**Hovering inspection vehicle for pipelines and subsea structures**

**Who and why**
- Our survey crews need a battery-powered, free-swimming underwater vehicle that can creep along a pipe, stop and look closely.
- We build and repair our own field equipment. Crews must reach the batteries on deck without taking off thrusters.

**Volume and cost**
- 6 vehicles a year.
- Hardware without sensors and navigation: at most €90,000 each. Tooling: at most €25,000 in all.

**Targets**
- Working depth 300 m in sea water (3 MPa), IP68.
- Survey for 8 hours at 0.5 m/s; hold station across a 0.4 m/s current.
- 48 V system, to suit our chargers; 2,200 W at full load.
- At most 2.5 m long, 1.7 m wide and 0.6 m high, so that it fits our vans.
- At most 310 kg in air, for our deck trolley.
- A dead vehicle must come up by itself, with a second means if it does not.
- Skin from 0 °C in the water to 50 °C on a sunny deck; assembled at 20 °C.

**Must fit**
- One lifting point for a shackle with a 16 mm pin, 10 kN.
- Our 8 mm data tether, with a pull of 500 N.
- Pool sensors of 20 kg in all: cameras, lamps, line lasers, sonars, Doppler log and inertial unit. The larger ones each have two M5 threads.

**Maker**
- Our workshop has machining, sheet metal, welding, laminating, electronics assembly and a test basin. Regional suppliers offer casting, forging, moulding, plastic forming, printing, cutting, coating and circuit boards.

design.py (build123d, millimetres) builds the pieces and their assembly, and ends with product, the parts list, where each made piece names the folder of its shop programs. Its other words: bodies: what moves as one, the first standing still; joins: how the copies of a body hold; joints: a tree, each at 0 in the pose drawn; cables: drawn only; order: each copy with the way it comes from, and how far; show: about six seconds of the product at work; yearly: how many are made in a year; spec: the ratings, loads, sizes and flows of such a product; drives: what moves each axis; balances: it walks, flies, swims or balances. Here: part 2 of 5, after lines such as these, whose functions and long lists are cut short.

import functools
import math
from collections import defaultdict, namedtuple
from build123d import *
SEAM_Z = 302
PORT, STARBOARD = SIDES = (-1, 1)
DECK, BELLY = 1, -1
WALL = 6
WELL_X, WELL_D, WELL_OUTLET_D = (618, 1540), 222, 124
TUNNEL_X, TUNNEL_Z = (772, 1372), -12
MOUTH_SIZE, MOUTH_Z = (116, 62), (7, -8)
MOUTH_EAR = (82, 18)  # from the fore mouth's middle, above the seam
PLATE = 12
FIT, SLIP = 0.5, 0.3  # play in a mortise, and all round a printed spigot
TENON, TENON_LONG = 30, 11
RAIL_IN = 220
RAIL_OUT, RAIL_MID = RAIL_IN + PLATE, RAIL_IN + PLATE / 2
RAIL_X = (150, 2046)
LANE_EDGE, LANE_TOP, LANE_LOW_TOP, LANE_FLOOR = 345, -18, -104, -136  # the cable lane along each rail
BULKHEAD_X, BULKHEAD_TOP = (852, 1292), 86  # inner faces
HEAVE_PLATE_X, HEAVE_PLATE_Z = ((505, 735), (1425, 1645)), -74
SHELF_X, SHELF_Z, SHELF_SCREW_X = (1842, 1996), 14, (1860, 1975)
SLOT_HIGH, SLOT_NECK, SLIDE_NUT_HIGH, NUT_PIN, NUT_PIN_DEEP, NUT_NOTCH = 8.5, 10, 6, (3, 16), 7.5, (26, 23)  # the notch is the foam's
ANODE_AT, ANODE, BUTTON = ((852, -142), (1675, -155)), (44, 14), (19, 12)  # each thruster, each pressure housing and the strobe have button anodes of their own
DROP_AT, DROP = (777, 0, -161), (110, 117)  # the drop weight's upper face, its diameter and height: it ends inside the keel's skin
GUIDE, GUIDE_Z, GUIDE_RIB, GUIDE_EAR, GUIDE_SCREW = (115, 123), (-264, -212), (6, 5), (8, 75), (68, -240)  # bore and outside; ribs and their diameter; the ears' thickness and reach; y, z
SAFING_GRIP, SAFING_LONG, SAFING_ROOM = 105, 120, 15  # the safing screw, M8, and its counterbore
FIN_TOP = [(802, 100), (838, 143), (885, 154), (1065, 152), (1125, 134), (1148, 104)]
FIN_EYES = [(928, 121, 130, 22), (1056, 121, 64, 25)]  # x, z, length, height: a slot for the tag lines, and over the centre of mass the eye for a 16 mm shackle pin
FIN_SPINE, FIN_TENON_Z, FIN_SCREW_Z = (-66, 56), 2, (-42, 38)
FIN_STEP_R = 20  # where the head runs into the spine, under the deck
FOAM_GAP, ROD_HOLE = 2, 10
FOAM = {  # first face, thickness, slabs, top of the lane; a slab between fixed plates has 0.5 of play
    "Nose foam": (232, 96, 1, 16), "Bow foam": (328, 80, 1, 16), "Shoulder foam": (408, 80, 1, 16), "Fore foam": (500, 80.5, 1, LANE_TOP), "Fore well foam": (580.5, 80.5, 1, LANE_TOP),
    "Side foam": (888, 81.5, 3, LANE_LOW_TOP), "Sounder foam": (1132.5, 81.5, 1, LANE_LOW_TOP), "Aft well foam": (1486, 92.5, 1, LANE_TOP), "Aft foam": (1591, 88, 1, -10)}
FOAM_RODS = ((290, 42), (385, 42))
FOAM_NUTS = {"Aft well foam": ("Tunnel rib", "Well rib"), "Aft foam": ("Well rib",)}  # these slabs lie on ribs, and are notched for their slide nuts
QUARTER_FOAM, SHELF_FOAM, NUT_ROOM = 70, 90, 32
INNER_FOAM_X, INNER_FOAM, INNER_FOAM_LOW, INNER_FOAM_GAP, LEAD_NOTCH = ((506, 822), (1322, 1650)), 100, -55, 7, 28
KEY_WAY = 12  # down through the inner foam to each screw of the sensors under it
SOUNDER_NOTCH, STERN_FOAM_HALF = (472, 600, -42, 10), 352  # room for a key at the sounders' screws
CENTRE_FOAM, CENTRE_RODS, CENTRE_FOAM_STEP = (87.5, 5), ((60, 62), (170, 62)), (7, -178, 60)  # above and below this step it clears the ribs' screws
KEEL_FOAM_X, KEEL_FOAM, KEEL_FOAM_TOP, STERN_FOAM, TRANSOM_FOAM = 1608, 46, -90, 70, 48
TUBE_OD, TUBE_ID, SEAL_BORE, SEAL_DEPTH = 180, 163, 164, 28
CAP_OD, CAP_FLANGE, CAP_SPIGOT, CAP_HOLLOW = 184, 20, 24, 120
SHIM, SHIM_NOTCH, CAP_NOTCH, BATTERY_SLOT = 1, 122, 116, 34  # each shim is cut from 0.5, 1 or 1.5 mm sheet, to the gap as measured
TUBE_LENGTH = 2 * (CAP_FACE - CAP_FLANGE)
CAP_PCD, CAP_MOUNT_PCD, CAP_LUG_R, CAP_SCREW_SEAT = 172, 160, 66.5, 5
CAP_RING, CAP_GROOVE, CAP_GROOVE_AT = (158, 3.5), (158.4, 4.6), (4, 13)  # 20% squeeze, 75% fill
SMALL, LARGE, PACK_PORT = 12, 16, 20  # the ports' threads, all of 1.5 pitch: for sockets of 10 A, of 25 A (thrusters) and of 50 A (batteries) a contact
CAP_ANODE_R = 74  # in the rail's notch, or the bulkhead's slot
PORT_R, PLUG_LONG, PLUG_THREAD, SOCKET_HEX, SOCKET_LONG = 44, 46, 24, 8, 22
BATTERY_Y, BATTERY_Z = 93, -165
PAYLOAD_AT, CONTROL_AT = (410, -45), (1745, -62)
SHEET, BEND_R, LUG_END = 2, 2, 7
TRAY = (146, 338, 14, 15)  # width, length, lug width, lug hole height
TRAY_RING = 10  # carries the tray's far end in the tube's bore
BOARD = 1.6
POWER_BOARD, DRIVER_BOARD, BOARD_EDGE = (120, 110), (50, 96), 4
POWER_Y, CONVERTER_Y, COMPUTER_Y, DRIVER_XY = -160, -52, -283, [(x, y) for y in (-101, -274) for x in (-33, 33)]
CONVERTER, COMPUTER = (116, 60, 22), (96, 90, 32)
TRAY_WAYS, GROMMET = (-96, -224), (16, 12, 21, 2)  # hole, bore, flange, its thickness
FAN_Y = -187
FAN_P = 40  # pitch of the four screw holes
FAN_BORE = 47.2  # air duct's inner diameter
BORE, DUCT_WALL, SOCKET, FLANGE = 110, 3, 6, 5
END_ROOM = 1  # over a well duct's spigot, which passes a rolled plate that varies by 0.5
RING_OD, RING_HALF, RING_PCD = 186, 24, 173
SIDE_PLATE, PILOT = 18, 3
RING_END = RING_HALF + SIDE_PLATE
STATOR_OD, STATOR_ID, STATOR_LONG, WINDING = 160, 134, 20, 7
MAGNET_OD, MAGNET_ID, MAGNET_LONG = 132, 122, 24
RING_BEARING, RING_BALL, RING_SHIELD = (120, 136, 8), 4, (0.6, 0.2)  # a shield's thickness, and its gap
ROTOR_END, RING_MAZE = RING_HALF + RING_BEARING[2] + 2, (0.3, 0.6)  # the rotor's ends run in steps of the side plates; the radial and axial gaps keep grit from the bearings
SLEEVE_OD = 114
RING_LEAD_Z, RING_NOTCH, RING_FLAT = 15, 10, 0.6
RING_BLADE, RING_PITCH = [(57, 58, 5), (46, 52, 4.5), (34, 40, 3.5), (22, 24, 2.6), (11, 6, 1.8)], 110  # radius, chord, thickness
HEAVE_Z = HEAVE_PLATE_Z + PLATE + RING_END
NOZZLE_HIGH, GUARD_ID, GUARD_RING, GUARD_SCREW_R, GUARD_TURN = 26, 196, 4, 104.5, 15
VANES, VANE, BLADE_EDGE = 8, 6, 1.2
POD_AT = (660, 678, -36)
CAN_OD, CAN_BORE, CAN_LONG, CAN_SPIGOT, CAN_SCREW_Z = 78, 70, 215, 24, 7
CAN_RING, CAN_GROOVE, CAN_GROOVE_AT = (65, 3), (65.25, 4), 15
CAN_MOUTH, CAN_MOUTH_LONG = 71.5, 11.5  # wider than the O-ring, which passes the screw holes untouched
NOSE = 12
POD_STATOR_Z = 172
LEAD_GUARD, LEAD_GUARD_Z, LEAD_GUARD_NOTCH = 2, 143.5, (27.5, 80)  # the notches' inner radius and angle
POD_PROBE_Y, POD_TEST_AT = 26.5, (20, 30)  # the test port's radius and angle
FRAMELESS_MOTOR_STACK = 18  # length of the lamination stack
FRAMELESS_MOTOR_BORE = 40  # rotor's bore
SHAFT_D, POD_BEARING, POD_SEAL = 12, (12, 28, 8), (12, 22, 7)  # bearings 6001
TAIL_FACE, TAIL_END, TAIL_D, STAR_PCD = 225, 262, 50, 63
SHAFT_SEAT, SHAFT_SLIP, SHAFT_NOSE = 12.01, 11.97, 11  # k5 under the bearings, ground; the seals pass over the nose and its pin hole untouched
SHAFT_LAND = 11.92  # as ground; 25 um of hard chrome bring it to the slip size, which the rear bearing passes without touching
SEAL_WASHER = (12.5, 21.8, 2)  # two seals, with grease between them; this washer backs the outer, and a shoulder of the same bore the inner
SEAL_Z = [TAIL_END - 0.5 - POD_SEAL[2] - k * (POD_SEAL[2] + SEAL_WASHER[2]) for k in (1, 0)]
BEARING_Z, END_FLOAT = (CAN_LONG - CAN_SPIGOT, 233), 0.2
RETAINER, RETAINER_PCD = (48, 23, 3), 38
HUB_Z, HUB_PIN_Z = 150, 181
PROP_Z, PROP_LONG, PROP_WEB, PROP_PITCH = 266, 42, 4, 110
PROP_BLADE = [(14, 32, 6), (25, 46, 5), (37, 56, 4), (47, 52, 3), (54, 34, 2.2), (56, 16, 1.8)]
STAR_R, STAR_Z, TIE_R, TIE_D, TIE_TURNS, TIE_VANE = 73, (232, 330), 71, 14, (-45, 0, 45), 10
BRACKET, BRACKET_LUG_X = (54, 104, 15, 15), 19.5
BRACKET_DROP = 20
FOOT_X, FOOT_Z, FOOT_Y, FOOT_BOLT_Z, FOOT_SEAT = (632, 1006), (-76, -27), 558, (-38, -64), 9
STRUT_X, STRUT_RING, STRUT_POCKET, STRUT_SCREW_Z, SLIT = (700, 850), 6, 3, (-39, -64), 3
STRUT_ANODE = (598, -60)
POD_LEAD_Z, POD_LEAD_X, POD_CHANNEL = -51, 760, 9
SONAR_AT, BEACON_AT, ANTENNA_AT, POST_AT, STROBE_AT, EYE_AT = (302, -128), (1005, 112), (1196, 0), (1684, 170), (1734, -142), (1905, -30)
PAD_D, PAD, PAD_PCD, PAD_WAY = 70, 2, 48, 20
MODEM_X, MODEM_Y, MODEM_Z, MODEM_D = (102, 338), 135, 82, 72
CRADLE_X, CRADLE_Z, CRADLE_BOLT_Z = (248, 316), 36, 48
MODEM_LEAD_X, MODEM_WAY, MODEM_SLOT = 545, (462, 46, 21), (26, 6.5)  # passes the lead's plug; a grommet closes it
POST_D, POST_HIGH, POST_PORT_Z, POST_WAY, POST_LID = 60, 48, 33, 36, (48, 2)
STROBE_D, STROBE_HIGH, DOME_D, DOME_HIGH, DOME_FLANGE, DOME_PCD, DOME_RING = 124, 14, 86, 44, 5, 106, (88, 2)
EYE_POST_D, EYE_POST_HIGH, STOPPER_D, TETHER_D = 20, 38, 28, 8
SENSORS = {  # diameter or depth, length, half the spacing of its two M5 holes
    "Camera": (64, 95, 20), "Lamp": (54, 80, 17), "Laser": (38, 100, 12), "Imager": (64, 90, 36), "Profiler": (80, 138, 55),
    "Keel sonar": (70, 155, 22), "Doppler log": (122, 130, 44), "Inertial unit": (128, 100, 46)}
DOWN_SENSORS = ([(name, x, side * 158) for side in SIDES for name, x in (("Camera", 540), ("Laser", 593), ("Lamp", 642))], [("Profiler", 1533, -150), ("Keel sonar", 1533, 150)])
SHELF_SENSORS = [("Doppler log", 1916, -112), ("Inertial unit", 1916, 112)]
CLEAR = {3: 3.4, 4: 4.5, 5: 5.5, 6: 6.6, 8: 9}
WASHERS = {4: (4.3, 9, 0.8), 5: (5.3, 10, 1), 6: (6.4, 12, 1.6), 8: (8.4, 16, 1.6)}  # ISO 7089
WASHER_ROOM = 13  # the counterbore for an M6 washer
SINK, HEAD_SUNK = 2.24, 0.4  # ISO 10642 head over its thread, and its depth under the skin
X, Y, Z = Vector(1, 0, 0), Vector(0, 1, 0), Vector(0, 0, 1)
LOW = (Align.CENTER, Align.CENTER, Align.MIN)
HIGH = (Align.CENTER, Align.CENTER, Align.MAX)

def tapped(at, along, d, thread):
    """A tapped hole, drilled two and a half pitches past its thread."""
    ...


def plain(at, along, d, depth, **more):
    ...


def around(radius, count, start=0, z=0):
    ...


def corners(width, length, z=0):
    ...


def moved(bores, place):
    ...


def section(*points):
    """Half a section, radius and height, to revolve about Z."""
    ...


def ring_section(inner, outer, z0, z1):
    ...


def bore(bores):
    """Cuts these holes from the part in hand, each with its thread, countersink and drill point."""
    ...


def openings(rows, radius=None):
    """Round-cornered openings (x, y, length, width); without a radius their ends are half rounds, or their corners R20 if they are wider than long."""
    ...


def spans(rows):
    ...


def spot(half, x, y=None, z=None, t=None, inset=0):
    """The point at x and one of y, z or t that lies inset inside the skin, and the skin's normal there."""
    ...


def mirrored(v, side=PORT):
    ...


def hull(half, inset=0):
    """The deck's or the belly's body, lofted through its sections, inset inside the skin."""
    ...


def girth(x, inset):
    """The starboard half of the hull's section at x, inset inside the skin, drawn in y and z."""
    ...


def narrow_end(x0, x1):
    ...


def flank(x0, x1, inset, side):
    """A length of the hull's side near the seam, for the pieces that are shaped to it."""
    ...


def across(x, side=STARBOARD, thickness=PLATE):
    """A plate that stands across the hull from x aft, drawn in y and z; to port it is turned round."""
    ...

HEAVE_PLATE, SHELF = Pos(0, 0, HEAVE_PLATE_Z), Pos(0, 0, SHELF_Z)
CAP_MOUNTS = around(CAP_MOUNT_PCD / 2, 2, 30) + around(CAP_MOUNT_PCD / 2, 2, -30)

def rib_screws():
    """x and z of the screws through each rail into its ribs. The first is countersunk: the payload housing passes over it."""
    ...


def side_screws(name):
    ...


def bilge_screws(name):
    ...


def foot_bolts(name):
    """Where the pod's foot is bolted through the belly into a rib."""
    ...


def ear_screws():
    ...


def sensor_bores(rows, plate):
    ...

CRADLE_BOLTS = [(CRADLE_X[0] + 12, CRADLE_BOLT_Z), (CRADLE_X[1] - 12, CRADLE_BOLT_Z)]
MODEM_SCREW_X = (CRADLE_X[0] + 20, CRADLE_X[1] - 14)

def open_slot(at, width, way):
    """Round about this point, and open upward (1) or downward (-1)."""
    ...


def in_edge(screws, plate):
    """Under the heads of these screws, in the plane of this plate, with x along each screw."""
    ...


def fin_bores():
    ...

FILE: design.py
def make_lifting_fin():
    (fore, aft), (low, high) = BULKHEAD_X, FIN_SPINE
    step = (FIN_TOP[-1][0], high)
    with BuildPart() as fin:
        with BuildSketch() as profile:
            with BuildLine():
                FilletPolyline(*FIN_TOP, radius=60)
                Polyline(FIN_TOP[-1], step, (aft, high), (aft, low), (fore, low), (fore, BULKHEAD_TOP + 4), (FIN_TOP[0][0], BULKHEAD_TOP + 4), FIN_TOP[0])
            make_face()
            fillet(profile.vertices().sort_by_distance(step)[0], FIN_STEP_R)
            with Locations(((fore + aft) / 2, FIN_TENON_Z)):
                Rectangle(aft - fore + 2 * TENON_LONG, TENON)
            add(openings(FIN_EYES), mode=Mode.SUBTRACT)
            add(openings([((fore + aft) / 2 + k * 100, (low + high) / 2, 150, 56) for k in (-1, 1)]), mode=Mode.SUBTRACT)
        extrude(amount=PLATE, dir=Z)
        bore(fin_bores())
    return fin.part


def foam(name):
    x, thickness, slabs, lane_top = FOAM[name]
    over_sockets = abs(x + thickness / 2 - PAYLOAD_AT[0]) < CAP_OD / 2
    nuts = [b for rib_name in FOAM_NUTS.get(name, ()) for b in side_screws(rib_name) + bilge_screws(rib_name)]
    with BuildPart() as slab:
        with BuildSketch():
            add(girth(narrow_end(x, x + thickness * slabs), WALL + FOAM_GAP))
            split(bisect_by=Plane.YZ.offset(RAIL_IN + SOCKET_LONG + 2 if over_sockets else RAIL_OUT + 1))
            add(openings(spans([(0, LANE_EDGE, LANE_FLOOR if lane_top == LANE_LOW_TOP else -2 * SEAM_Z, lane_top)]), 12), mode=Mode.SUBTRACT)
            if name == "Sounder foam":
                add(openings(spans([SOUNDER_NOTCH]), 12), mode=Mode.SUBTRACT)
            if nuts:
                with Locations(*in_edge(nuts, across(x))):
                    RectangleRounded(2 * NUT_NOTCH[1], NUT_NOTCH[0], 10.5, mode=Mode.SUBTRACT)
            with Locations(*FOAM_RODS):
                Circle(ROD_HOLE / 2, mode=Mode.SUBTRACT)
        extrude(amount=thickness, dir=Z)
    return slab.part


def make_nose_foam():
    return foam("Nose foam")


def make_bow_foam():
    return foam("Bow foam")


def make_shoulder_foam():
    return foam("Shoulder foam")


def make_fore_foam():
    return foam("Fore foam")


def make_fore_well_foam():
    return foam("Fore well foam")


def make_side_foam():
    return foam("Side foam")


def make_sounder_foam():
    return foam("Sounder foam")


def make_aft_well_foam():
    return foam("Aft well foam")


def make_aft_foam():
    return foam("Aft foam")


QUARTER_X = sum(FOAM["Aft foam"][:2])


def make_quarter_foam():
    """Glued to the aft slab, clear of its rods' nuts and of the cable lane."""
    y, z = FOAM_RODS[1]
    with BuildPart() as slab:
        with BuildSketch():
            add(girth(QUARTER_X + QUARTER_FOAM, WALL + FOAM_GAP))
            split(bisect_by=Plane.YZ.offset(LANE_EDGE))
            add(openings(spans([(0, y + NUT_ROOM / 2, z - NUT_ROOM / 2, SEAM_Z)]), 12), mode=Mode.SUBTRACT)
        extrude(amount=QUARTER_FOAM, dir=Z)
    return slab.part


def make_shelf_foam():
    """Glued under the navigation shelf, between its two sensors."""
    with BuildPart() as slab:
        with BuildSketch():
            add(openings(spans([(*SHELF_X, *(y for _, _, y in SHELF_SENSORS))]), 3))
            for name, x, y in SHELF_SENSORS:
                with Locations((x, y)):
                    Circle(SENSORS[name][0] / 2 + FOAM_GAP, mode=Mode.SUBTRACT)
            with Locations(EYE_AT):
                Circle(8, mode=Mode.SUBTRACT)
        extrude(amount=SHELF_FOAM)
    return slab.part


def make_centre_foam():
    """Fills the bay between fin and rail, and reaches down beside the battery tube."""
    inner, outer, (step_in, low, high) = PLATE / 2 + 1, RAIL_IN - 1, CENTRE_FOAM_STEP
    with BuildPart() as slab:
        with BuildSketch():
            add(girth(BULKHEAD_X[0], WALL + FOAM_GAP))
            add(girth(BULKHEAD_X[1], WALL + FOAM_GAP), mode=Mode.INTERSECT)
            add(openings(spans([(inner, outer, -SEAM_Z, SEAM_Z)]), 5), mode=Mode.INTERSECT)
            add(openings(spans([(RAIL_IN - step_in, SEAM_Z, -SEAM_Z, low), (RAIL_IN - step_in, SEAM_Z, high, SEAM_Z)]), 12), mode=Mode.SUBTRACT)
            add(open_slot((BATTERY_Y, BATTERY_Z), CAP_OD + 2, -1), mode=Mode.SUBTRACT)
            add(openings(spans([(-inner, BATTERY_Y + 40, -SEAM_Z - 10, BATTERY_Z + 50)]), 5), mode=Mode.SUBTRACT)
            with Locations(*CENTRE_RODS):
                Circle(ROD_HOLE / 2, mode=Mode.SUBTRACT)
        extrude(amount=CENTRE_FOAM[0], dir=Z)
    return slab.part


def inner_foam_place(side):
    return Plane((0, side * RAIL_IN + INNER_FOAM * (side < 0), 0), X, -Y).location


def inner_foam_top(k):
    return [(x, round(spot(DECK, x, RAIL_IN, inset=WALL + (INNER_FOAM_GAP if k else FOAM_GAP + 1))[0].Z)) for x in INNER_FOAM_X[k][::-1]]


def inner_foam_bores(k):
    """With the deck off, key and screw pass down these. The slab serves either side, and has the holes of both; they are drilled from its flat underside."""
    high = max(z for _, z in inner_foam_top(k)) - INNER_FOAM_LOW
    return [hole for b in sensor_bores(DOWN_SENSORS[k], HEAVE_PLATE)
            for hole in moved([plain((b.at.X, b.at.Y, INNER_FOAM_LOW), Z, KEY_WAY, high + 1)], inner_foam_place(math.copysign(1, b.at.Y)).inverse())]


def inner_foam(k):
    """Lies inside a rail, beside a well and over a tunnel; its notches clear the leads and the ribs' screws, and the antenna's lead passes over it."""
    (x0, x1), top = INNER_FOAM_X[k], inner_foam_top(k)
    with BuildPart() as slab:
        with BuildSketch():
            Polygon((x0, INNER_FOAM_LOW), (x1, INNER_FOAM_LOW), *top, align=None)
            add(open_slot((TUNNEL_X[k], TUNNEL_Z), BORE + 2 * (DUCT_WALL + FOAM_GAP), -1), mode=Mode.SUBTRACT)
            for x in (WELL_X[k], MODEM_LEAD_X)[:2 - k]:
                add(open_slot((x, HEAVE_Z - RING_LEAD_Z), LEAD_NOTCH, -1), mode=Mode.SUBTRACT)
            for x, z in rib_screws():
                if x0 < x < x1 and z > INNER_FOAM_LOW:
                    add(open_slot((x, z), 24, 1), mode=Mode.SUBTRACT)
        extrude(amount=INNER_FOAM, dir=Z)
        bore(inner_foam_bores(k))
    return slab.part


def make_fore_inner_foam():
    return inner_foam(0)


def make_aft_inner_foam():
    return inner_foam(1)


def whole_slab(x, thickness, limits):
    """A slab that reaches across the centreline."""
    with BuildPart() as slab:
        with BuildSketch():
            add(girth(x, WALL + FOAM_GAP))
            mirror(about=Plane.YZ)
            add(openings(spans([limits]), 5), mode=Mode.INTERSECT)
        extrude(amount=thickness, dir=Z)
    return slab.part


def make_keel_foam():
    return whole_slab(KEEL_FOAM_X + KEEL_FOAM, KEEL_FOAM, (-RAIL_IN, RAIL_IN, -SEAM_Z, KEEL_FOAM_TOP))


def make_transom_foam():
    return whole_slab(RAIL_X[1], TRANSOM_FOAM, (7 - RAIL_IN, RAIL_IN - 7, -SEAM_Z, SEAM_Z))


def make_stern_foam():
    return whole_slab(RAIL_X[1] + STERN_FOAM, STERN_FOAM, (-STERN_FOAM_HALF, STERN_FOAM_HALF, -SEAM_Z, SEAM_Z))


def make_drop_weight():
    """Hangs on the release's magnet, in its guide behind a hole in the keel; without it the vehicle is 7.5 kg lighter in the water.
    Ashore and in the basin the red safing screw holds it whatever the release does; it is taken out, from below, for a dive at sea."""
    with BuildPart() as weight:
        Cylinder(DROP[0] / 2, DROP[1], align=HIGH)
        chamfer(weight.edges().filter_by(GeomType.CIRCLE), 3)
        with Locations(Location((0, 0, -DROP[1]), (180, 0, 0))):
            CounterBoreHole(CLEAR[8] / 2, SAFING_ROOM / 2, DROP[1] - SAFING_GRIP)
    return weight.part


def guide_screws():
    return [plain((BULKHEAD_X[0] - PLATE - GUIDE_EAR[0], side * GUIDE_SCREW[0], GUIDE_SCREW[1]), X, CLEAR[5], GUIDE_EAR[0] + 1) for side in SIDES]


def make_weight_guide():
    """Its ribs stand 0.5 off the weight, above and below its centre of mass, and take every side load off the magnet; water and silt pass between them."""
    (low, high), (ribs, rib_d), (ear, reach) = GUIDE_Z, GUIDE_RIB, GUIDE_EAR
    with BuildPart() as guide:
        with BuildSketch(Plane.XY.offset(low)):
            with Locations((BULKHEAD_X[0] - PLATE, 0)):
                Rectangle(ear, 2 * reach, align=(Align.MAX, Align.CENTER))
                Rectangle(4 * ear, DROP[0], align=(Align.MAX, Align.CENTER))
            with Locations(DROP_AT[:2]):
                Circle(GUIDE[1] / 2)
                Circle(GUIDE[0] / 2, mode=Mode.SUBTRACT)
                with PolarLocations((DROP[0] + rib_d) / 2 + FIT, ribs, 30):
                    Circle(rib_d / 2)
        extrude(amount=high - low)
        bore(guide_screws())
    return guide.part


# ---------------------------------------------------------------- pressure housings
def tube_bores():
    return [tapped(p, Z * -k, 4, 12) for k in (1, -1) for p in around(CAP_PCD / 2, 6, 0, k * TUBE_LENGTH / 2)]


def make_pressure_tube():
    end, seat, out = TUBE_LENGTH / 2, SEAL_BORE / 2, TUBE_OD / 2
    half = [(TUBE_ID / 2, end - SEAL_DEPTH - 2), (seat, end - SEAL_DEPTH), (seat, end - 2.5), (seat + 0.9, end), (out - 0.5, end), (out, end - 0.5)]  # 20 degree lead-in
    with BuildPart() as tube:
        revolve(section(*half, *((r, -z) for r, z in half[::-1])), Axis.Z)
        bore(tube_bores())
    return tube.part


def grooves(spigot, groove, places):
    """O-ring grooves for a section that runs toward -z."""
    return [point for z in places for point in ((spigot, z), (groove[0] / 2, z), (groove[0] / 2, z - groove[1]), (spigot, z - groove[1]))]


PORTS = [*around(PORT_R, 9, 90), Vector()]
# What each port of the two electronics housings serves, to port and to starboard; the first is uppermost, the last in the middle
CONTROL_PORTS = [("Depth gauge", "tether"), ("battery", "battery"), ("side sounder", "antenna"), ("heave", "heave"), ("sway", "sway"),
                 ("pod", "pod"), ("Vent plug", "link"), ("navigation", "navigation"), ("quarter", "quarter"), ("stern sounder", "stern sounder")]
PAYLOAD_PORTS = [("Vent plug", "link"), ("deck sonar", "Vent plug"), ("bow lamp", "bow lamp"), ("bow camera", "bow camera"), ("imager", "side sounder"),
                 ("camera", "camera"), ("laser", "laser"), ("lamp", "lamp"), ("release", "modem"), ("profiler", "profiler")]
ELECTRONICS = {PAYLOAD_AT: PAYLOAD_PORTS, CONTROL_AT: CONTROL_PORTS}
HEAVY = {"battery": "Battery socket", "heave": "Power socket", "sway": "Power socket", "pod": "Power socket"}
PORT_SIZE = {"Power socket": LARGE, "Battery socket": PACK_PORT, "Relief valve": PACK_PORT}  # every other fitting is small
CAP_PORTS = {  # place and thread of each port
    "Battery cap": [(PORTS[-1], PACK_PORT)], "Connector cap": [(p, SMALL) for p in PORTS],
    **{name: [(Vector(-side * p.X, p.Y), PORT_SIZE.get(HEAVY.get(uses[side > 0]), SMALL)) for p, uses in zip(PORTS, CONTROL_PORTS)]
       for name, side in zip(("Port control cap", "Starboard control cap"), SIDES)}}


def cap_anode(name):
    """Each cap has an anode. Its seat, the ports' threads, and the seats and threads of the six screws are left bare, and bond fittings, caps and tube to it."""
    return Vector(0, -CAP_ANODE_R if name == "Battery cap" else CAP_ANODE_R)


def cap_bores(name):
    screws = around(CAP_PCD / 2, 6)
    return [*(plain(p, -Z, CLEAR[4], CAP_FLANGE + 1) for p in screws), *(plain(p, -Z, 8, CAP_SCREW_SEAT, flat=True) for p in screws),
            *(tapped(p, -Z, 6, 13.5) for p in CAP_MOUNTS), *(tapped(p, -Z, d, CAP_FLANGE + 3) for p, d in CAP_PORTS[name]), tapped(cap_anode(name), -Z, 5, 10),
            *(tapped(p, Z, 5, 12) for p in around(CAP_LUG_R, 2, 0, -CAP_FLANGE - CAP_SPIGOT))]


def end_cap(bores):
    out, spigot, end = CAP_OD / 2, SEAL_BORE / 2 - 0.05, -CAP_FLANGE - CAP_SPIGOT
    with BuildPart() as cap:
        revolve(section((0, 0), (out - 0.5, 0), (out, -0.5), (out, -CAP_FLANGE), (spigot, -CAP_FLANGE), *grooves(spigot, CAP_GROOVE, [-CAP_FLANGE - z for z in CAP_GROOVE_AT]),
                        (spigot, end + 2), (spigot - 0.7, end), (CAP_HOLLOW / 2, end), (CAP_HOLLOW / 2, -CAP_FLANGE - 2), (CAP_HOLLOW / 2 - 2, -CAP_FLANGE), (0, -CAP_FLANGE)), Axis.Z)
        bore(bores)
    return cap.part


def make_connector_cap():
    return end_cap(cap_bores("Connector cap"))


def make_port_control_cap():
    return end_cap(cap_bores("Port control cap"))


def make_starboard_control_cap():
    return end_cap(cap_bores("Starboard control cap"))


def make_battery_cap():
    return end_cap(cap_bores("Battery cap"))


def make_housing_shim():
    """Slides in between a cap and the frame, last, over the sockets and the anode."""
    with BuildPart() as shim:
        with BuildSketch():
            Circle(CAP_OD / 2)
            add(open_slot((0, 0), SHIM_NOTCH, -1), mode=Mode.SUBTRACT)
            add(open_slot((0, CAP_ANODE_R), BUTTON[0] + 2, -1), mode=Mode.SUBTRACT)
            with Locations(*CAP_MOUNTS):
                Circle(CLEAR[6] / 2, mode=Mode.SUBTRACT)
        extrude(amount=SHIM)
    return shim.part


def board_holes(size, x=0, y=0):
    return [p + Vector(x, y) for p in corners(size[0] - 2 * BOARD_EDGE, size[1] - 2 * BOARD_EDGE)]


def unit_holes(size, y=0):
    return [Vector(k * (size[0] / 2 - 8), y + k * (size[1] / 2 - 8)) for k in (-1, 1)]


def lug_bores(size, lug_x, screw):
    return [plain((k * lug_x, 0, size[3]), -Y, CLEAR[screw], SHEET + 1) for k in (-1, 1)]


def lugged_sheet(size, holes, bores, ends=1):
    """A sheet that reaches toward -y, with two lugs bent up against an end cap at y = 0, and two more if it has two such ends."""
    width, length, lug, high = size
    bend = BEND_R + SHEET
    with BuildPart() as lugs:
        for x in (-width / 2, width / 2 - lug):
            with BuildSketch(Plane.YZ.offset(x)):
                with BuildLine():
                    CenterArc((-bend, bend), bend, -90, 90)
                    CenterArc((-bend, bend), BEND_R, -90, 90)
                    Polyline((-bend, 0), (-bend - 12, 0), (-bend - 12, SHEET), (-bend, SHEET))
                    Polyline((0, bend), (0, high + LUG_END), (-SHEET, high + LUG_END), (-SHEET, bend))
                make_face()
            extrude(amount=lug, dir=X)
        if ends == 2:
            mirror(about=Plane.XZ.offset(length / 2))
    with BuildPart() as sheet:
        with BuildSketch():
            with Locations((0, -bend - 2)):
                RectangleRounded(width, length - ends * (bend + 2), 3, align=(Align.CENTER, Align.MAX))
            for at, d in holes:
                with Locations(at):
                    Circle(d / 2, mode=Mode.SUBTRACT)
        extrude(amount=SHEET)
        add(lugs.part)
        bore(bores)
    return sheet.part


def standoff_bores(places):
    return [plain(p + Z * SHEET, -Z, 4.2, SHEET + 1) for p in places]  # for M3 clinch standoffs


def tray_holes():
    return [*((p, CLEAR[3]) for p in unit_holes(CONVERTER, CONVERTER_Y) + unit_holes(COMPUTER, COMPUTER_Y)), *((Vector(0, y), GROMMET[0]) for y in TRAY_WAYS), (Vector(0, FAN_Y), FAN_BORE)]


def tray_bores():
    lugs = lug_bores(TRAY, CAP_LUG_R, 5)
    nuts = [plain(p + Y * FAN_Y, -Z, 5.4, SHEET + 1) for p in corners(FAN_P, FAN_P, SHEET)]  # for M4 clinch nuts
    return [*lugs, *moved(lugs, Pos(0, -TRAY[1]) * Rot(0, 0, 180)), *nuts,
            *standoff_bores(board_holes(POWER_BOARD, 0, POWER_Y) + [p for at in DRIVER_XY for p in board_holes(DRIVER_BOARD, *at)])]


def make_equipment_tray():
    return lugged_sheet(TRAY, tray_holes(), tray_bores(), 2)


def tray_ring_bores():
    return [tapped(p, -Z, 5, TRAY_RING + 2) for p in around(CAP_LUG_R, 2, 0, TRAY_RING)]


def make_tray_ring():
    with BuildPart() as ring:
        revolve(ring_section(CAP_HOLLOW, TUBE_ID - 2 * FIT, 0, TRAY_RING), Axis.Z)
        bore(tray_ring_bores())
    return ring.part


def circuit_board(size):
    with BuildPart() as board:
        with BuildSketch():
            RectangleRounded(*size, 2)
            with Locations(*board_holes(size)):
                Circle(1.6, mode=Mode.SUBTRACT)
        extrude(amount=BOARD)
    return board.part


def make_power_board():
    return circuit_board(POWER_BOARD)


def make_payload_board():
    return circuit_board(POWER_BOARD)


def make_driver_board():
    return circuit_board(DRIVER_BOARD)


# ---------------------------------------------------------------- ring thruster
RING_BOLTS, RING_SCREWS = around(RING_PCD / 2, 4, 45), around(RING_PCD / 2, 4, 22.5)


def ring_housing_bores():
    return [*(plain(p + Z * RING_HALF, -Z, CLEAR[6], 2 * RING_HALF + 1) for p in RING_BOLTS),
            *(tapped((p.X, k * p.Y, k * RING_HALF), Z * -k, 4, 10) for k in (1, -1) for p in RING_SCREWS),
            plain(-X * RING_OD / 2, X, BUTTON[0] + 1, RING_FLAT, flat=True), tapped(X * (RING_FLAT - RING_OD / 2), X, 5, (RING_OD - STATOR_OD) / 2 + 1.5)]


def make_ring_housing():
    out, seat, end = RING_OD / 2, STATOR_OD / 2 + 0.03, RING_HALF
    with BuildPart() as housing:
        revolve(section((out - 0.5, -end), (out, 0.5 - end), (out, end - 0.5), (out - 0.5, end), (seat + 0.5, end), (seat, end - 0.5), (seat, -STATOR_LONG / 2), (seat - 2.5, -STATOR_LONG / 2),
                        (seat - 2.5, PILOT + 1 - end), (seat, PILOT + 1 - end), (seat, 0.5 - end), (seat + 0.5, -end)), Axis.Z)
        with Locations((out, 0, RING_LEAD_Z - RING_NOTCH / 2)):  # the potted lead slides down this notch with its stator
            Box(RING_OD - STATOR_OD + 4, RING_NOTCH, RING_HALF, align=LOW, mode=Mode.SUBTRACT)
        bore(ring_housing_bores())
    return housing.part


def side_plate_bores():
    top = Z * SIDE_PLATE
    return [*(plain(p + top, -Z, CLEAR[6], SIDE_PLATE + 1) for p in RING_BOLTS), *(plain(p + top, -Z, CLEAR[4], SIDE_PLATE + 1) for p in RING_SCREWS),
            *(plain(p + top, -Z, 8, 6, flat=True) for p in RING_SCREWS)]


def make_side_plate():
    out, pilot, seat, width, socket = RING_OD / 2, STATOR_OD / 2, RING_BEARING[1] / 2 + 0.03, RING_BEARING[2] + END_FLOAT, BORE / 2 + DUCT_WALL + SLIP
    maze, floor = RING_BEARING[0] / 2 + RING_MAZE[0], ROTOR_END - RING_HALF + RING_MAZE[1]
    with BuildPart() as plate:
        revolve(section((out, 0), (out, SIDE_PLATE - 0.5), (out - 0.5, SIDE_PLATE), (socket + 0.5, SIDE_PLATE), (socket, SIDE_PLATE - 0.5), (socket, SIDE_PLATE - SOCKET), (BORE / 2, SIDE_PLATE - SOCKET),
                        (BORE / 2, floor), (maze, floor), (maze, width + 0.5), (seat - 2.5, width + 0.5), (seat - 2.5, width), (seat, width), (seat, 0.5 - PILOT), (seat + 0.5, -PILOT),
                        (pilot - 0.5, -PILOT), (pilot, 0.5 - PILOT), (pilot, 0)), Axis.Z)
        bore(side_plate_bores())
    return plate.part


def make_rotor_ring():
    seat, magnet, end, sleeve = RING_BEARING[0] / 2 - 0.03, MAGNET_ID / 2 - 0.03, ROTOR_END, SLEEVE_OD / 2 + SLIP
    with BuildPart() as ring:
        revolve(section((BORE / 2, -end), (seat - 0.5, -end), (seat, 0.5 - end), (seat, -RING_HALF), (magnet + 2, -RING_HALF), (magnet + 2, -MAGNET_LONG / 2), (magnet, -MAGNET_LONG / 2),
                        (magnet, RING_HALF - 0.3), (magnet - 0.3, RING_HALF), (seat, RING_HALF), (seat, end - 0.5), (seat - 0.5, end), (sleeve + 0.5, end), (sleeve, end - 0.5), (sleeve, -RING_HALF), (BORE / 2, -RING_HALF)), Axis.Z)
    return ring.part


def blade(rows, pitch):
    """A symmetrical blade along x, twisted to one pitch, so that it pushes alike both ways."""
    with BuildPart() as part:
        for radius, chord, thickness in rows:
            with BuildSketch(Plane(X * radius, Y.rotate(Axis.X, math.degrees(math.atan2(pitch, 2 * math.pi * radius))), X)):
                with BuildLine():
                    for k in (1, -1):
                        ThreePointArc((-chord / 2, k * BLADE_EDGE / 2), (0, k * thickness / 2), (chord / 2, k * BLADE_EDGE / 2))
                        Line((k * chord / 2, -BLADE_EDGE / 2), (k * chord / 2, BLADE_EDGE / 2))
                make_face()
        loft()
    return part.part


def make_impeller():
    with BuildPart() as impeller:
        one = blade(RING_BLADE, RING_PITCH)
        with PolarLocations(0, 5):
            add(one)
        Cylinder(BORE / 2 + 1, 2 * RING_HALF, mode=Mode.INTERSECT)
        revolve(ring_section(BORE, SLEEVE_OD, -RING_HALF, ROTOR_END), Axis.Z)
    return impeller.part


def make_well_nozzle():
    throat, ledge = BORE / 2, WELL_D / 2 + 4
    with BuildPart() as nozzle:
        with BuildSketch(Plane.XZ):
            with BuildLine():
                ThreePointArc((throat, 2), (throat + 16, NOZZLE_HIGH - 7), (GUARD_ID / 2, NOZZLE_HIGH))
                Polyline((GUARD_ID / 2, NOZZLE_HIGH), (ledge, NOZZLE_HIGH), (ledge, NOZZLE_HIGH - 9), (throat + 22, NOZZLE_HIGH - 11), (throat + 10, FLANGE), (RING_OD / 2, FLANGE), (RING_OD / 2, 0),
                         (throat + DUCT_WALL, 0), (throat + DUCT_WALL, 1 - SOCKET), (throat + DUCT_WALL - 0.7, 0.3 - SOCKET), (throat, 0.3 - SOCKET), (throat, 2))
            make_face()
        revolve(axis=Axis.Z)
        bore([plain(p + Z * FLANGE, -Z, CLEAR[6], FLANGE + 1) for p in RING_BOLTS] + [plain(p + Z * NOZZLE_HIGH, -Z, WASHER_ROOM, NOZZLE_HIGH - FLANGE, flat=True) for p in RING_BOLTS])
        bore([plain(p, -Z, 2.8, 10) for p in around(GUARD_SCREW_R, 4, GUARD_TURN + 22.5, NOZZLE_HIGH)])
    return nozzle.part


def vanes(outline, thickness, turns=range(0, 360, 360 // VANES)):
    """Radial vanes of one outline, in radius and height."""
    with BuildPart() as star:
        with BuildSketch(Plane.XZ):
            Polygon(*outline, align=None)
        one = extrude(amount=thickness / 2, both=True, mode=Mode.PRIVATE)
        with Locations(*(Rot(0, 0, turn) for turn in turns)):
            add(one)
    return star.part


def make_well_guard():
    rim = WELL_D / 2 - 1
    with BuildPart() as guard:
        revolve(ring_section(GUARD_ID, 2 * rim, 0, GUARD_RING), Axis.Z)
        add(vanes([(12, 2), (GUARD_ID / 2 - 6, 2), (GUARD_ID / 2 + 2, 1), (rim - 4, 1), (rim - 4, 30), (12, 34)], VANE))
        Cylinder(19, 36, align=LOW)
        fillet(guard.edges().group_by(Axis.Z)[-1], 1.5)
        bore([plain(p, -Z, 3.9, GUARD_RING + 1) for p in around(GUARD_SCREW_R, 4, 22.5, GUARD_RING)])
    return guard.part


def well_collar(x):
    with BuildPart() as collar:
        with Locations((x, 0, HEAVE_Z + RING_END + NOZZLE_HIGH)):
            Cylinder(WELL_D / 2 + 4, 70, align=LOW)
            Cylinder(WELL_D / 2, 70, align=LOW, mode=Mode.SUBTRACT)
        add(hull(DECK, WALL + 0.4), mode=Mode.INTERSECT)
    return collar.part


def make_fore_well_collar():
    return well_collar(WELL_X[0])


def make_aft_well_collar():
    return well_collar(WELL_X[1])


def well_duct(x):
    throat, outlet, top = BORE / 2, WELL_OUTLET_D / 2, HEAVE_PLATE_Z + PLATE + SOCKET - END_ROOM
    flare = [(throat, HEAVE_PLATE_Z - 40), (outlet, HEAVE_PLATE_Z - 150), (outlet, -SEAM_Z)]
    with BuildPart() as duct:
        revolve(section((throat, top), *flare, *((r + DUCT_WALL, z) for r, z in flare[::-1]), (throat + DUCT_WALL, top - 0.7), (throat + DUCT_WALL - 0.7, top)), Axis.Z)
        revolve(ring_section(BORE + 2, RING_OD + 4, HEAVE_PLATE_Z - FLANGE, HEAVE_PLATE_Z), Axis.Z)
        bore([plain(p, Z, CLEAR[5], FLANGE + 1) for p in around(RING_PCD / 2, 4, 0, HEAVE_PLATE_Z - FLANGE)])
        add(Pos(-x, 0, 0) * hull(BELLY, WALL + 0.4), mode=Mode.INTERSECT)
    return duct.part


def make_fore_well_duct():
    return well_duct(WELL_X[0])


def make_aft_well_duct():
    return well_duct(WELL_X[1])


SWAY_SIDE = (STARBOARD, PORT)  # where each tunnel has its thruster
TUNNEL_LONG = RAIL_OUT + SOCKET + RAIL_MID - 0.4


def make_tunnel_tube():
    with BuildPart() as tube:
        revolve(ring_section(BORE, BORE + 2 * DUCT_WALL, 0, TUNNEL_LONG), Axis.Z)
    return tube.part


def duct_start(k, side):
    return RAIL_OUT + 2 * RING_END * (side == SWAY_SIDE[k])

def tunnel_duct(k, side):
    """From the thruster or the rail out to the oval mouth in the hull's side."""
    x, start = TUNNEL_X[k], duct_start(k, side)
    facing = lambda y, z: Plane((x, side * y, z), X, Y * side)
    oval = [(start + 16, 0), (start + 50, 0.04), ((start + 520) / 2, 0.5), (490, 0.96), (560, 1)]  # y, and how far the round has become the oval

    def passage(wall):
        with BuildPart() as part:
            for y, f in oval:
                with BuildSketch(facing(y, TUNNEL_Z + f * (MOUTH_Z[k] - TUNNEL_Z))):
                    Ellipse(BORE / 2 + f * (MOUTH_SIZE[0] - BORE) / 2 + wall + 0.01, BORE / 2 + f * (MOUTH_SIZE[1] - BORE) / 2 + wall)
            loft()
        return part.part

    with BuildPart() as duct:
        add(passage(DUCT_WALL))
        if k == 0:
            with BuildSketch(Plane((x, side * 505, MOUTH_EAR[1]), X, Y * side)):
                SlotOverall(2 * MOUTH_EAR[0] + 20, 20)
            extrude(amount=50)
        add(passage(0), mode=Mode.SUBTRACT)
        add(flank(x - 110, x + 110, WALL + 0.3, side), mode=Mode.INTERSECT)
        with Locations(facing(start, TUNNEL_Z)):
            add(revolve(section((BORE / 2 - 0.3, 0.3 - SOCKET), (BORE / 2 + DUCT_WALL - 0.7, 0.3 - SOCKET), (BORE / 2 + DUCT_WALL, 1 - SOCKET), (BORE / 2 + DUCT_WALL, 0), (RING_OD / 2, 0), (RING_OD / 2, FLANGE),
                                (BORE / 2 + 8, FLANGE), (BORE / 2 + DUCT_WALL + 1, 20), (BORE / 2 - 0.3, 20)), Axis.Z, mode=Mode.PRIVATE))
        bore(moved([plain(p, -Z, CLEAR[6], FLANGE + 1) for p in around(RING_PCD / 2, 4, 0, FLANGE)], facing(start, TUNNEL_Z).location))
        if k == 0:
            bore([plain(mirrored(b.at, side), mirrored(b.along, side), 7, WALL + 14, flat=True) for b in ear_screws()])  # for M6 inserts
    return duct.part


def make_fore_port_duct():
    return tunnel_duct(0, PORT)


def make_fore_starboard_duct():
    return tunnel_duct(0, STARBOARD)


def make_aft_port_duct():
    return tunnel_duct(1, PORT)


def make_aft_starboard_duct():
    return tunnel_duct(1, STARBOARD)


# ---------------------------------------------------------------- pod thruster, drawn along z from the can's front end
def can_screws(z):
    return [plain(p + Z * z, -p.normalized(), CLEAR[4], 5, sink=SINK * 4) for p in around(CAN_OD / 2 - 0.3, 4, 45)]


def can_taps(z):
    return [tapped(p + Z * z, -p.normalized(), 4, 8) for p in around(CAN_MOUTH / 2 - 0.05, 4, 45)]


def can_bores():
    return can_screws(CAN_SCREW_Z) + can_screws(CAN_LONG - CAN_SCREW_Z)


def make_motor_can():
    out, mouth, seat, back = CAN_OD / 2, CAN_MOUTH / 2, CAN_BORE / 2 + 0.03, CAN_LONG - CAN_SPIGOT - 2
    end = [(seat, CAN_MOUTH_LONG + 2), (mouth, CAN_MOUTH_LONG), (mouth, 1), (mouth + 0.4, 0), (out - 0.4, 0), (out, 0.4)]  # 20 degree lead-ins
    with BuildPart() as can:
        revolve(section(*end, *((r, CAN_LONG - z) for r, z in end[::-1]), (seat, back), (seat - 1.5, back), (seat - 1.5, POD_STATOR_Z), (seat, POD_STATOR_Z)), Axis.Z)
        bore(can_bores())
    return can.part


CAN_STEP = [(CAN_BORE / 2 - 0.02, CAN_MOUTH_LONG + 1), (CAN_MOUTH / 2 - 0.05, CAN_MOUTH_LONG - 1), (CAN_MOUTH / 2 - 0.05, 0)]  # on each spigot, from its groove to its flange


POD_TEST = Vector(POD_TEST_AT[0], 0, -NOSE).rotate(Axis.Z, POD_TEST_AT[1])


def nose_bores():
    lugs = [tapped((k * BRACKET_LUG_X, BRACKET[3] - BRACKET_DROP, CAN_SPIGOT), -Z, 4, 8) for k in (-1, 1)]
    test = tapped(POD_TEST, Z, 5, 12)._replace(depth=NOSE + CAN_SPIGOT + 1)
    return [*can_taps(CAN_SCREW_Z), *lugs, test, tapped((0, 0, -NOSE), Z, LARGE, NOSE + 7)]


def make_nose_cap():
    out, spigot = CAN_OD / 2, CAN_BORE / 2 - 0.02
    with BuildPart() as cap:
        revolve(section((0, 4), (11, 4), (11, CAN_SPIGOT), (spigot - 0.7, CAN_SPIGOT), (spigot, CAN_SPIGOT - 2), *grooves(spigot, CAN_GROOVE, [CAN_GROOVE_AT + CAN_GROOVE[1]]),
                        *CAN_STEP, (out, 0), (out, -NOSE), (0, -NOSE)), Axis.Z)
        fillet(cap.edges().group_by(Axis.Z)[0], 8)
        bore(nose_bores())
    return cap.part


def tail_bores():
    return [*can_taps(CAN_LONG - CAN_SCREW_Z), *(tapped(p, -Z, 4, 8.5) for p in around(STAR_PCD / 2, 4, 22.5, TAIL_FACE)), *(tapped(p, Z, 3, 7) for p in around(RETAINER_PCD / 2, 3, 0, BEARING_Z[0]))]


def make_tail_housing():
    out, spigot, front = CAN_OD / 2, CAN_BORE / 2 - 0.02, BEARING_Z[0]
    seat, floor, seal = POD_BEARING[1] / 2 + 0.01, BEARING_Z[1] + POD_BEARING[2] + END_FLOAT, SEAL_Z[0]
    with BuildPart() as tail:
        revolve(section((TAIL_D / 2 - 0.5, TAIL_END), (TAIL_D / 2, TAIL_END - 0.5), (TAIL_D / 2, TAIL_FACE), (out - 0.4, TAIL_FACE), (out, TAIL_FACE - 0.4), (out, CAN_LONG), *((r, CAN_LONG - z) for r, z in CAN_STEP[::-1]),
                        *grooves(spigot, CAN_GROOVE, [CAN_LONG - CAN_GROOVE_AT]), (spigot, front + 2), (spigot - 0.7, front), (seat + 0.5, front), (seat, front + 0.5), (seat, floor), (seat - 2.5, floor),
                        (seat - 2.5, floor + 2), (SEAL_WASHER[0] / 2, floor + 2), (SEAL_WASHER[0] / 2, seal), (POD_SEAL[1] / 2, seal), (POD_SEAL[1] / 2, TAIL_END - 1), (POD_SEAL[1] / 2 + 0.4, TAIL_END)), Axis.Z)
        bore(tail_bores())
    return tail.part


def make_seal_washer():
    with BuildPart() as washer:
        with BuildSketch():
            Circle(SEAL_WASHER[1] / 2)
            Circle(SEAL_WASHER[0] / 2, mode=Mode.SUBTRACT)
        extrude(amount=SEAL_WASHER[2])
    return washer.part


def make_lead_guard():
    """Stands on the stator's rim, and keeps the slack of the motor's leads off the rotor; they pass through its two notches."""
    out, rim, (root, angle) = CAN_BORE / 2 - SLIP / 2, POD_STATOR_Z - FRAMELESS_MOTOR_STACK, LEAD_GUARD_NOTCH
    with BuildPart() as guard:
        revolve(section((0, LEAD_GUARD_Z), (out - 0.5, LEAD_GUARD_Z), (out, LEAD_GUARD_Z + 0.5), (out, rim), (out - 1.5, rim), (out - 1.5, LEAD_GUARD_Z + LEAD_GUARD), (0, LEAD_GUARD_Z + LEAD_GUARD)), Axis.Z)
        notch = revolve(ring_section(2 * root, CAN_OD, LEAD_GUARD_Z - 1, rim + 1), Axis.Z, angle, mode=Mode.PRIVATE)
        with PolarLocations(0, 2, 90 - angle / 2):
            add(notch, mode=Mode.SUBTRACT)
    return guard.part


def make_bearing_retainer():
    with BuildPart() as retainer:
        with BuildSketch():
            Circle(RETAINER[0] / 2)
            Circle(RETAINER[1] / 2, mode=Mode.SUBTRACT)
            with PolarLocations(RETAINER_PCD / 2, 3):
                Circle(CLEAR[3] / 2, mode=Mode.SUBTRACT)
        extrude(amount=RETAINER[2])
    return retainer.part


PROP_PIN_Z, SHAFT_END = PROP_Z + 2, PROP_Z + PROP_LONG + 14


def shaft_bores():
    return [plain((SHAFT_D / 2, 0, z), -X, 4, SHAFT_D + 1) for z in (HUB_PIN_Z, PROP_PIN_Z)]


def make_propeller_shaft():
    slip, seat, land, collar, neck = SHAFT_SLIP / 2, SHAFT_SEAT / 2, SHAFT_LAND / 2, 7.5, PROP_Z + PROP_LONG - PROP_WEB
    (front, rear), width, start = BEARING_Z, POD_BEARING[2], HUB_Z
    with BuildPart() as shaft:
        revolve(section((0, start), (slip - 0.5, start), (slip, start + 0.5), (slip, front - 1), (seat, front), (seat, front + width), (collar, front + width), (collar, rear), (seat, rear), (seat, rear + width),
                        (land, rear + width + 1), (land, TAIL_END + 0.5), (SHAFT_NOSE / 2, TAIL_END + 2.5), (SHAFT_NOSE / 2, neck - 0.3), (SHAFT_NOSE / 2 - 0.3, neck),
                        (3.1, neck), (3.1, neck + 3), (4, neck + 3), (4, SHAFT_END - 0.8), (3.2, SHAFT_END), (0, SHAFT_END)), Axis.Z)  # M8 end
        bore(shaft_bores())
    return shaft.part


def hub_bores():
    return [plain((12, 0, HUB_PIN_Z), -X, 4, 25)]


def make_rotor_hub():
    seat, shoulder, hole = FRAMELESS_MOTOR_BORE / 2 - 0.02, POD_STATOR_Z + 2, SHAFT_D / 2
    with BuildPart() as hub:
        revolve(section((hole + 0.5, HUB_Z), (seat - 0.5, HUB_Z), (seat, HUB_Z + 0.5), (seat, shoulder), (seat + 2, shoulder), (seat + 2, shoulder + 3), (12, shoulder + 3), (12, HUB_PIN_Z + 5), (8, HUB_PIN_Z + 5),
                        (8, BEARING_Z[0]), (hole + 0.5, BEARING_Z[0]), (hole, BEARING_Z[0] - 0.5), (hole, HUB_Z + 0.5)), Axis.Z)
        bore(hub_bores())
    return hub.part


BRACKET_BOARD_Y = -BRACKET[1] + DRIVER_BOARD[1] / 2 + 1


def bracket_bores():
    return lug_bores(BRACKET, BRACKET_LUG_X, 4) + standoff_bores(board_holes(DRIVER_BOARD, 0, BRACKET_BOARD_Y))


def make_driver_bracket():
    return lugged_sheet(BRACKET, [], bracket_bores())


def make_propeller():
    with BuildPart() as propeller:
        one = blade(PROP_BLADE, PROP_PITCH)
        with Locations((0, 0, PROP_LONG / 2)):
            with PolarLocations(0, 4):
                add(one)
        revolve(section((0, 0), (25, 0), (24, PROP_LONG / 3), (17, PROP_LONG), (0, PROP_LONG)), Axis.Z)
        Cylinder(SHAFT_NOSE / 2 + SLIP / 2, 2 * (PROP_LONG - PROP_WEB), mode=Mode.SUBTRACT)
        Hole(4 + SLIP)
        Box(30, 4 + FIT, 2 * (PROP_PIN_Z - PROP_Z) + 4, mode=Mode.SUBTRACT)  # takes the drive pin
    return propeller.part


TIES = [Vector(TIE_R, 0).rotate(Axis.Z, turn) for turn in TIE_TURNS]
TIE_Z, TIE_FOOT, TIE_GRIP, TIE_BITE = STAR_Z[0] - 5, STAR_Z[0] + 27, 15, 17  # the three vanes that carry the ties are thicker, and deep to their tips


def make_front_star():
    z = STAR_Z[0]
    with BuildPart() as star:
        add(vanes([(27, TIE_Z), (STAR_R, z + 4), (STAR_R, z + 11), (27, TIE_FOOT)], VANE))
        add(vanes([(27, TIE_Z), (TIE_R, TIE_Z), (TIE_R, TIE_FOOT), (27, TIE_FOOT)], TIE_VANE, TIE_TURNS))
        revolve(section((TAIL_D / 2 + SLIP, TAIL_FACE), (CAN_OD / 2, TAIL_FACE), (CAN_OD / 2, TAIL_FACE + 9), (28, TAIL_END), (TAIL_D / 2 + SLIP, TAIL_END)), Axis.Z)
        with Locations(*(p + Z * TIE_Z for p in TIES)):
            Cylinder(TIE_D / 2, TIE_FOOT - TIE_Z, align=LOW)
        bore([plain(p + Z * TIE_Z, Z, 4.6, TIE_FOOT - TIE_Z + 1) for p in TIES] + [plain(p, -Z, CLEAR[4], 10) for p in around(STAR_PCD / 2, 4, 22.5, TAIL_FACE + 9)])
        bore([plain(p + Z * TIE_Z, Z, 9, TIE_FOOT - TIE_GRIP - TIE_Z, flat=True) for p in TIES])
        bore([plain(p, -Z, 9.6, TAIL_END - TAIL_FACE - 9, flat=True) for p in around(STAR_PCD / 2, 4, 22.5, TAIL_END)])
    return star.part


def make_rear_star():
    z = STAR_Z[1]
    with BuildPart() as star:
        add(vanes([(8, z), (STAR_R, z + 9), (STAR_R, z + 15), (8, z + 28)], VANE))
        add(vanes([(8, z), (TIE_R, z - 8), (TIE_R, z + 16), (8, z + 28)], TIE_VANE, TIE_TURNS))
        revolve(section((0, z - 3), (17, z - 3), (15, z + 18), (9, z + 32), (0, z + 36)), Axis.Z)
        with Locations(*(p + Z * TIE_FOOT for p in TIES)):
            Cylinder(TIE_D / 2, z + 18 - TIE_FOOT, align=LOW)
        bore([plain(p + Z * TIE_FOOT, Z, 3.3, TIE_BITE + 4) for p in TIES] + [plain(Z * (z - 3), Z, 22, SHAFT_END + 14 - (z - 3), flat=True)])  # 14 clear of the shaft's end
    return star.part


STRUT_ROOT = FOOT_Y - STRUT_POCKET
SLIT_Z, SLIT_END = POD_AT[2] - 12, STRUT_ROOT + 26
CLAMP_AT = Vector(POD_AT[1] - CAN_OD / 2 - 16, SLIT_Z - 11, PLATE / 2)  # under the head of the screw that draws the slit shut


def strut_bores():
    return [*(tapped((STRUT_ROOT, z, PLATE / 2), X, 6, 15) for z in STRUT_SCREW_Z), plain(CLAMP_AT - Y * 14, Y, 9, 14, flat=True), plain(CLAMP_AT, Y, CLEAR[5], 10),
            tapped(CLAMP_AT + Y * (11 + SLIT / 2), Y, 5, 19), tapped((*STRUT_ANODE, PLATE), -Z, 5, PLATE + 2)]


def make_pod_strut():
    _, y, z = POD_AT
    with BuildPart() as strut:
        with BuildSketch() as outline:
            Polygon((STRUT_ROOT, FOOT_Z[0] + 3), (y, z - 28), (y, z + 6), (STRUT_ROOT, FOOT_Z[1] - 3), align=None)
            with Locations((y, z)):
                Circle(CAN_OD / 2 + STRUT_RING)
            fillet(outline.vertices().filter_by_position(Axis.X, SLIT_END, y), 8)
            with Locations((y, z)):
                Circle(CAN_OD / 2 + 0.03, mode=Mode.SUBTRACT)
            add(openings(spans([(SLIT_END, y, SLIT_Z - SLIT / 2, SLIT_Z + SLIT / 2)])), mode=Mode.SUBTRACT)
        extrude(amount=PLATE)
        bore(strut_bores())
    return strut.part


STRUT_SEAT_Y = STRUT_ROOT - 12


def make_starboard_pod_foot():
    (x0, x1), (z0, z1) = FOOT_X, FOOT_Z
    with BuildPart() as foot:
        with BuildSketch(Plane.XY.offset(z0)):
            with BuildLine():
                FilletPolyline((x0, 470), (x0, FOOT_Y - 18), (x0 + 44, FOOT_Y), (x1 - 100, FOOT_Y), (x1, FOOT_Y - 14), (x1, 470), radius=8)
                Line((x1, 470), (x0, 470))
            make_face()
        extrude(amount=z1 - z0, dir=Z)
        add(flank(x0 - 10, x1 + 10, -0.15, STARBOARD), mode=Mode.SUBTRACT)
        with Locations(*((x, FOOT_Y, (z0 + z1) / 2) for x in STRUT_X)):
            Box(PLATE + FIT, 2 * STRUT_POCKET, z1 - z0 + 2, mode=Mode.SUBTRACT)
        with BuildSketch(Plane.XY.offset(POD_LEAD_Z)):  # the lead's channel, open toward the hull
            edge = [round(spot(BELLY, x, z=POD_LEAD_Z)[0].Y) + 18 for x in (x0, POD_LEAD_X)]
            Polygon((x0 - 1, 470), (POD_LEAD_X + 20, 470), (POD_LEAD_X + 20, edge[1]), (x0 - 1, edge[0]), align=None)
        extrude(amount=POD_CHANNEL / 2, both=True, mode=Mode.SUBTRACT)
        bolts = foot_bolts("Fore pod rib") + foot_bolts("Aft pod rib")
        bore([plain(b.at - b.along * FOOT_SEAT, b.along, CLEAR[6], FOOT_SEAT + 2) for b in bolts])
        bore([plain(b.at - b.along * (FOOT_SEAT + 60), b.along, WASHER_ROOM, 60, flat=True) for b in bolts])
        bore([plain((x, STRUT_SEAT_Y, z), Y, CLEAR[6], 14) for x in STRUT_X for z in STRUT_SCREW_Z])
        bore([plain((x, STRUT_SEAT_Y - 70, z), Y, WASHER_ROOM, 70, flat=True) for x in STRUT_X for z in STRUT_SCREW_Z])
    return foot.part


def make_port_pod_foot():
    with BuildPart() as foot:
        add(mirror(make_starboard_pod_foot(), Plane.XZ, mode=Mode.PRIVATE))
    return foot.part


# ---------------------------------------------------------------- deck gear
def pad_taps():
    return [tapped(p, Z, 5, 9.7) for p in around(PAD_PCD / 2, 3, 60)]


def make_deck_pad():
    with BuildPart() as pad:
        with BuildSketch():
            Circle(PAD_D / 2)
            Circle(PAD_WAY / 2, mode=Mode.SUBTRACT)
            with PolarLocations(PAD_PCD / 2, 3, 60):
                Circle(CLEAR[5] / 2, mode=Mode.SUBTRACT)
        extrude(amount=PAD)
    return pad.part


POST_FACE = POST_D / 2 - 3


def post_bores():
    return [*pad_taps(), plain((0, 0, 0), Z, POST_WAY, POST_PORT_Z + 8, flat=True), plain((POST_D / 2, 0, POST_PORT_Z), -X, 25, 3, flat=True), tapped((POST_FACE, 0, POST_PORT_Z), -X, SMALL, POST_FACE - 13)]


def make_tether_post():
    top = POST_HIGH + POST_LID[1]
    with BuildPart() as post:
        revolve(section((0, 0), (PAD_D / 2 + 2, 0), (PAD_D / 2 + 2, 5), (PAD_D / 2 + 1, 6), (POST_D / 2, 6), (POST_D / 2, POST_HIGH - 1.5), (POST_D / 2 - 1.5, POST_HIGH),
                        (POST_LID[0] / 2, POST_HIGH), (POST_LID[0] / 2, top - 0.5), (POST_LID[0] / 2 - 0.5, top), (0, top)), Axis.Z)
        bore(post_bores())
    return post.part


def strobe_bores():
    return [*pad_taps(), tapped((0, 0, 0), Z, 5, 9.7), *(tapped(p, -Z, 4, 8.5) for p in around(DOME_PCD / 2, 6, 0, STROBE_HIGH)), *(tapped(p, -Z, 3, 7) for p in around(20, 2, 90, STROBE_HIGH))]


def make_strobe_base():
    with BuildPart() as base:
        revolve(section((0, 0), (STROBE_D / 2 - 1, 0), (STROBE_D / 2, 1), (STROBE_D / 2, STROBE_HIGH - 2), (STROBE_D / 2 - 2, STROBE_HIGH), (0, STROBE_HIGH)), Axis.Z)
        bore(strobe_bores())
    return base.part


def eye_post_bores():
    return [tapped((0, 0, EYE_POST_HIGH), -Z, 8, 15), tapped((0, 0, 0), Z, 8, 10)]


def make_eye_post():
    with BuildPart() as post:
        Cylinder(EYE_POST_D / 2, EYE_POST_HIGH, align=LOW)
        chamfer(post.edges().filter_by(GeomType.CIRCLE), 0.5)
        bore(eye_post_bores())
    return post.part


def make_modem_grommet():
    """Closes the deck round the modem's lead; it is slit, to go on over it."""
    with BuildPart() as grommet:
        with BuildSketch():
            SlotOverall(*MODEM_WAY[1:])
            SlotOverall(*MODEM_SLOT, mode=Mode.SUBTRACT)
            Rectangle(MODEM_WAY[1], 1, align=(Align.MAX, Align.CENTER), mode=Mode.SUBTRACT)
        extrude(amount=WALL)
    return grommet.part


def make_modem_cradle():
    (x0, x1), y0 = CRADLE_X, MODEM_Y - 26
    with BuildPart() as cradle:
        with BuildSketch(Plane.YZ.offset(x0)):
            Polygon((y0, CRADLE_Z), (RAIL_IN, CRADLE_Z), (RAIL_IN, CRADLE_Z + 24), (y0, CRADLE_Z + 24), align=None)
            with Locations((MODEM_Y, MODEM_Z)):
                Circle(MODEM_D / 2, mode=Mode.SUBTRACT)
        extrude(amount=x1 - x0)
        bore([plain((x, MODEM_Y, CRADLE_Z), Z, CLEAR[5], 12) for x in MODEM_SCREW_X] + [plain((x, RAIL_IN - 15, z), Y, CLEAR[6], 16) for x, z in CRADLE_BOLTS])
        bore([plain((x, y0, z), Y, WASHER_ROOM, RAIL_IN - 15 - y0, flat=True) for x, z in CRADLE_BOLTS])
    return cradle.part


# ---------------------------------------------------------------- standard parts
HEAD = {3: (5.5, 2.5), 4: (7, 3), 5: (8.5, 4), 6: (10, 5), 8: (13, 6)}  # ISO 4762 head and key
NUT = {5: (8, 6.2), 8: (13, 9.2), 12: (18, 6)}  # across flats, height


def shank(d, length):
    return [(0, -length), (0.4 * d, -length), (d / 2, 0.1 * d - length)]


def hexagon(across_flats, z):
    with BuildSketch(Plane.XY.offset(z)) as sketch:
        RegularPolygon(across_flats / 2, 6, major_radius=False)
    return sketch.sketch


def make_cap_screw(d, length):
    head, key = HEAD[d]
    with BuildPart() as screw:
        revolve(section(*shank(d, length), (d / 2, 0), (head / 2, 0), (head / 2, 0.9 * d), (head / 2 - 0.1 * d, d), (0, d)), Axis.Z)
        extrude(hexagon(key, d), amount=-0.55 * d, mode=Mode.SUBTRACT)
    return screw.part


def make_sunk_screw(d, length, head=SINK):
    with BuildPart() as screw:
        revolve(section(*shank(d, length), (d / 2, (1 - head) * d / 2), (head * d / 2, 0), (0, 0)), Axis.Z)
        extrude(hexagon(0.6 * d, 0), amount=-0.44 * d, mode=Mode.SUBTRACT)
    return screw.part


def make_pan_screw(d, length, head, high):
    with BuildPart() as screw:
        revolve(section(*shank(d, length), (d / 2, 0), (head / 2, 0), (head / 2, 0.45 * high), (0.3 * head, high), (0, high)), Axis.Z)
        with Locations((0, 0, high)):
            for turn in (0, 90):
                Box(0.5 * head, 0.7, high, rotation=(0, 0, turn), mode=Mode.SUBTRACT)
    return screw.part


def make_ring(inner, outer, z0, z1, edge=0):
    """Washers, inserts, standoffs and the rings of bearings."""
    with BuildPart() as ring:
        revolve(ring_section(inner, outer, z0, z1), Axis.Z)
        if edge:
            chamfer(ring.edges().filter_by(GeomType.CIRCLE), edge)
    return ring.part


def make_ring_bearing(inner):
    # the row of balls is drawn as one ring, with the inner race
    bore_d, outer_d, width = RING_BEARING
    pitch = (bore_d + outer_d) / 2
    with BuildPart() as race:
        add(make_ring(*((bore_d, pitch - 0.6 * RING_BALL) if inner else (pitch + 0.6 * RING_BALL, outer_d)), 0, width, 0.3))
        with Locations((0, 0, width / 2)):
            Torus(pitch / 2, RING_BALL / 2 + (0 if inner else 0.08), mode=Mode.ADD if inner else Mode.SUBTRACT)
        for z in () if inner else (0.4, width - 0.4 - RING_SHIELD[0]):
            revolve(ring_section(pitch - 0.6 * RING_BALL + 2 * RING_SHIELD[1], pitch + RING_BALL, z, z + RING_SHIELD[0]), Axis.Z)
    return race.part


def make_washer(d):
    return make_ring(*WASHERS[d][:2], 0, WASHERS[d][2])


def make_clinch_nut():
    with BuildPart() as nut:
        revolve(section((2, -0.9), (2.7, -0.9), (2.7, 0), (3.95, 0), (3.95, 2), (2, 2)), Axis.Z)
    return nut.part
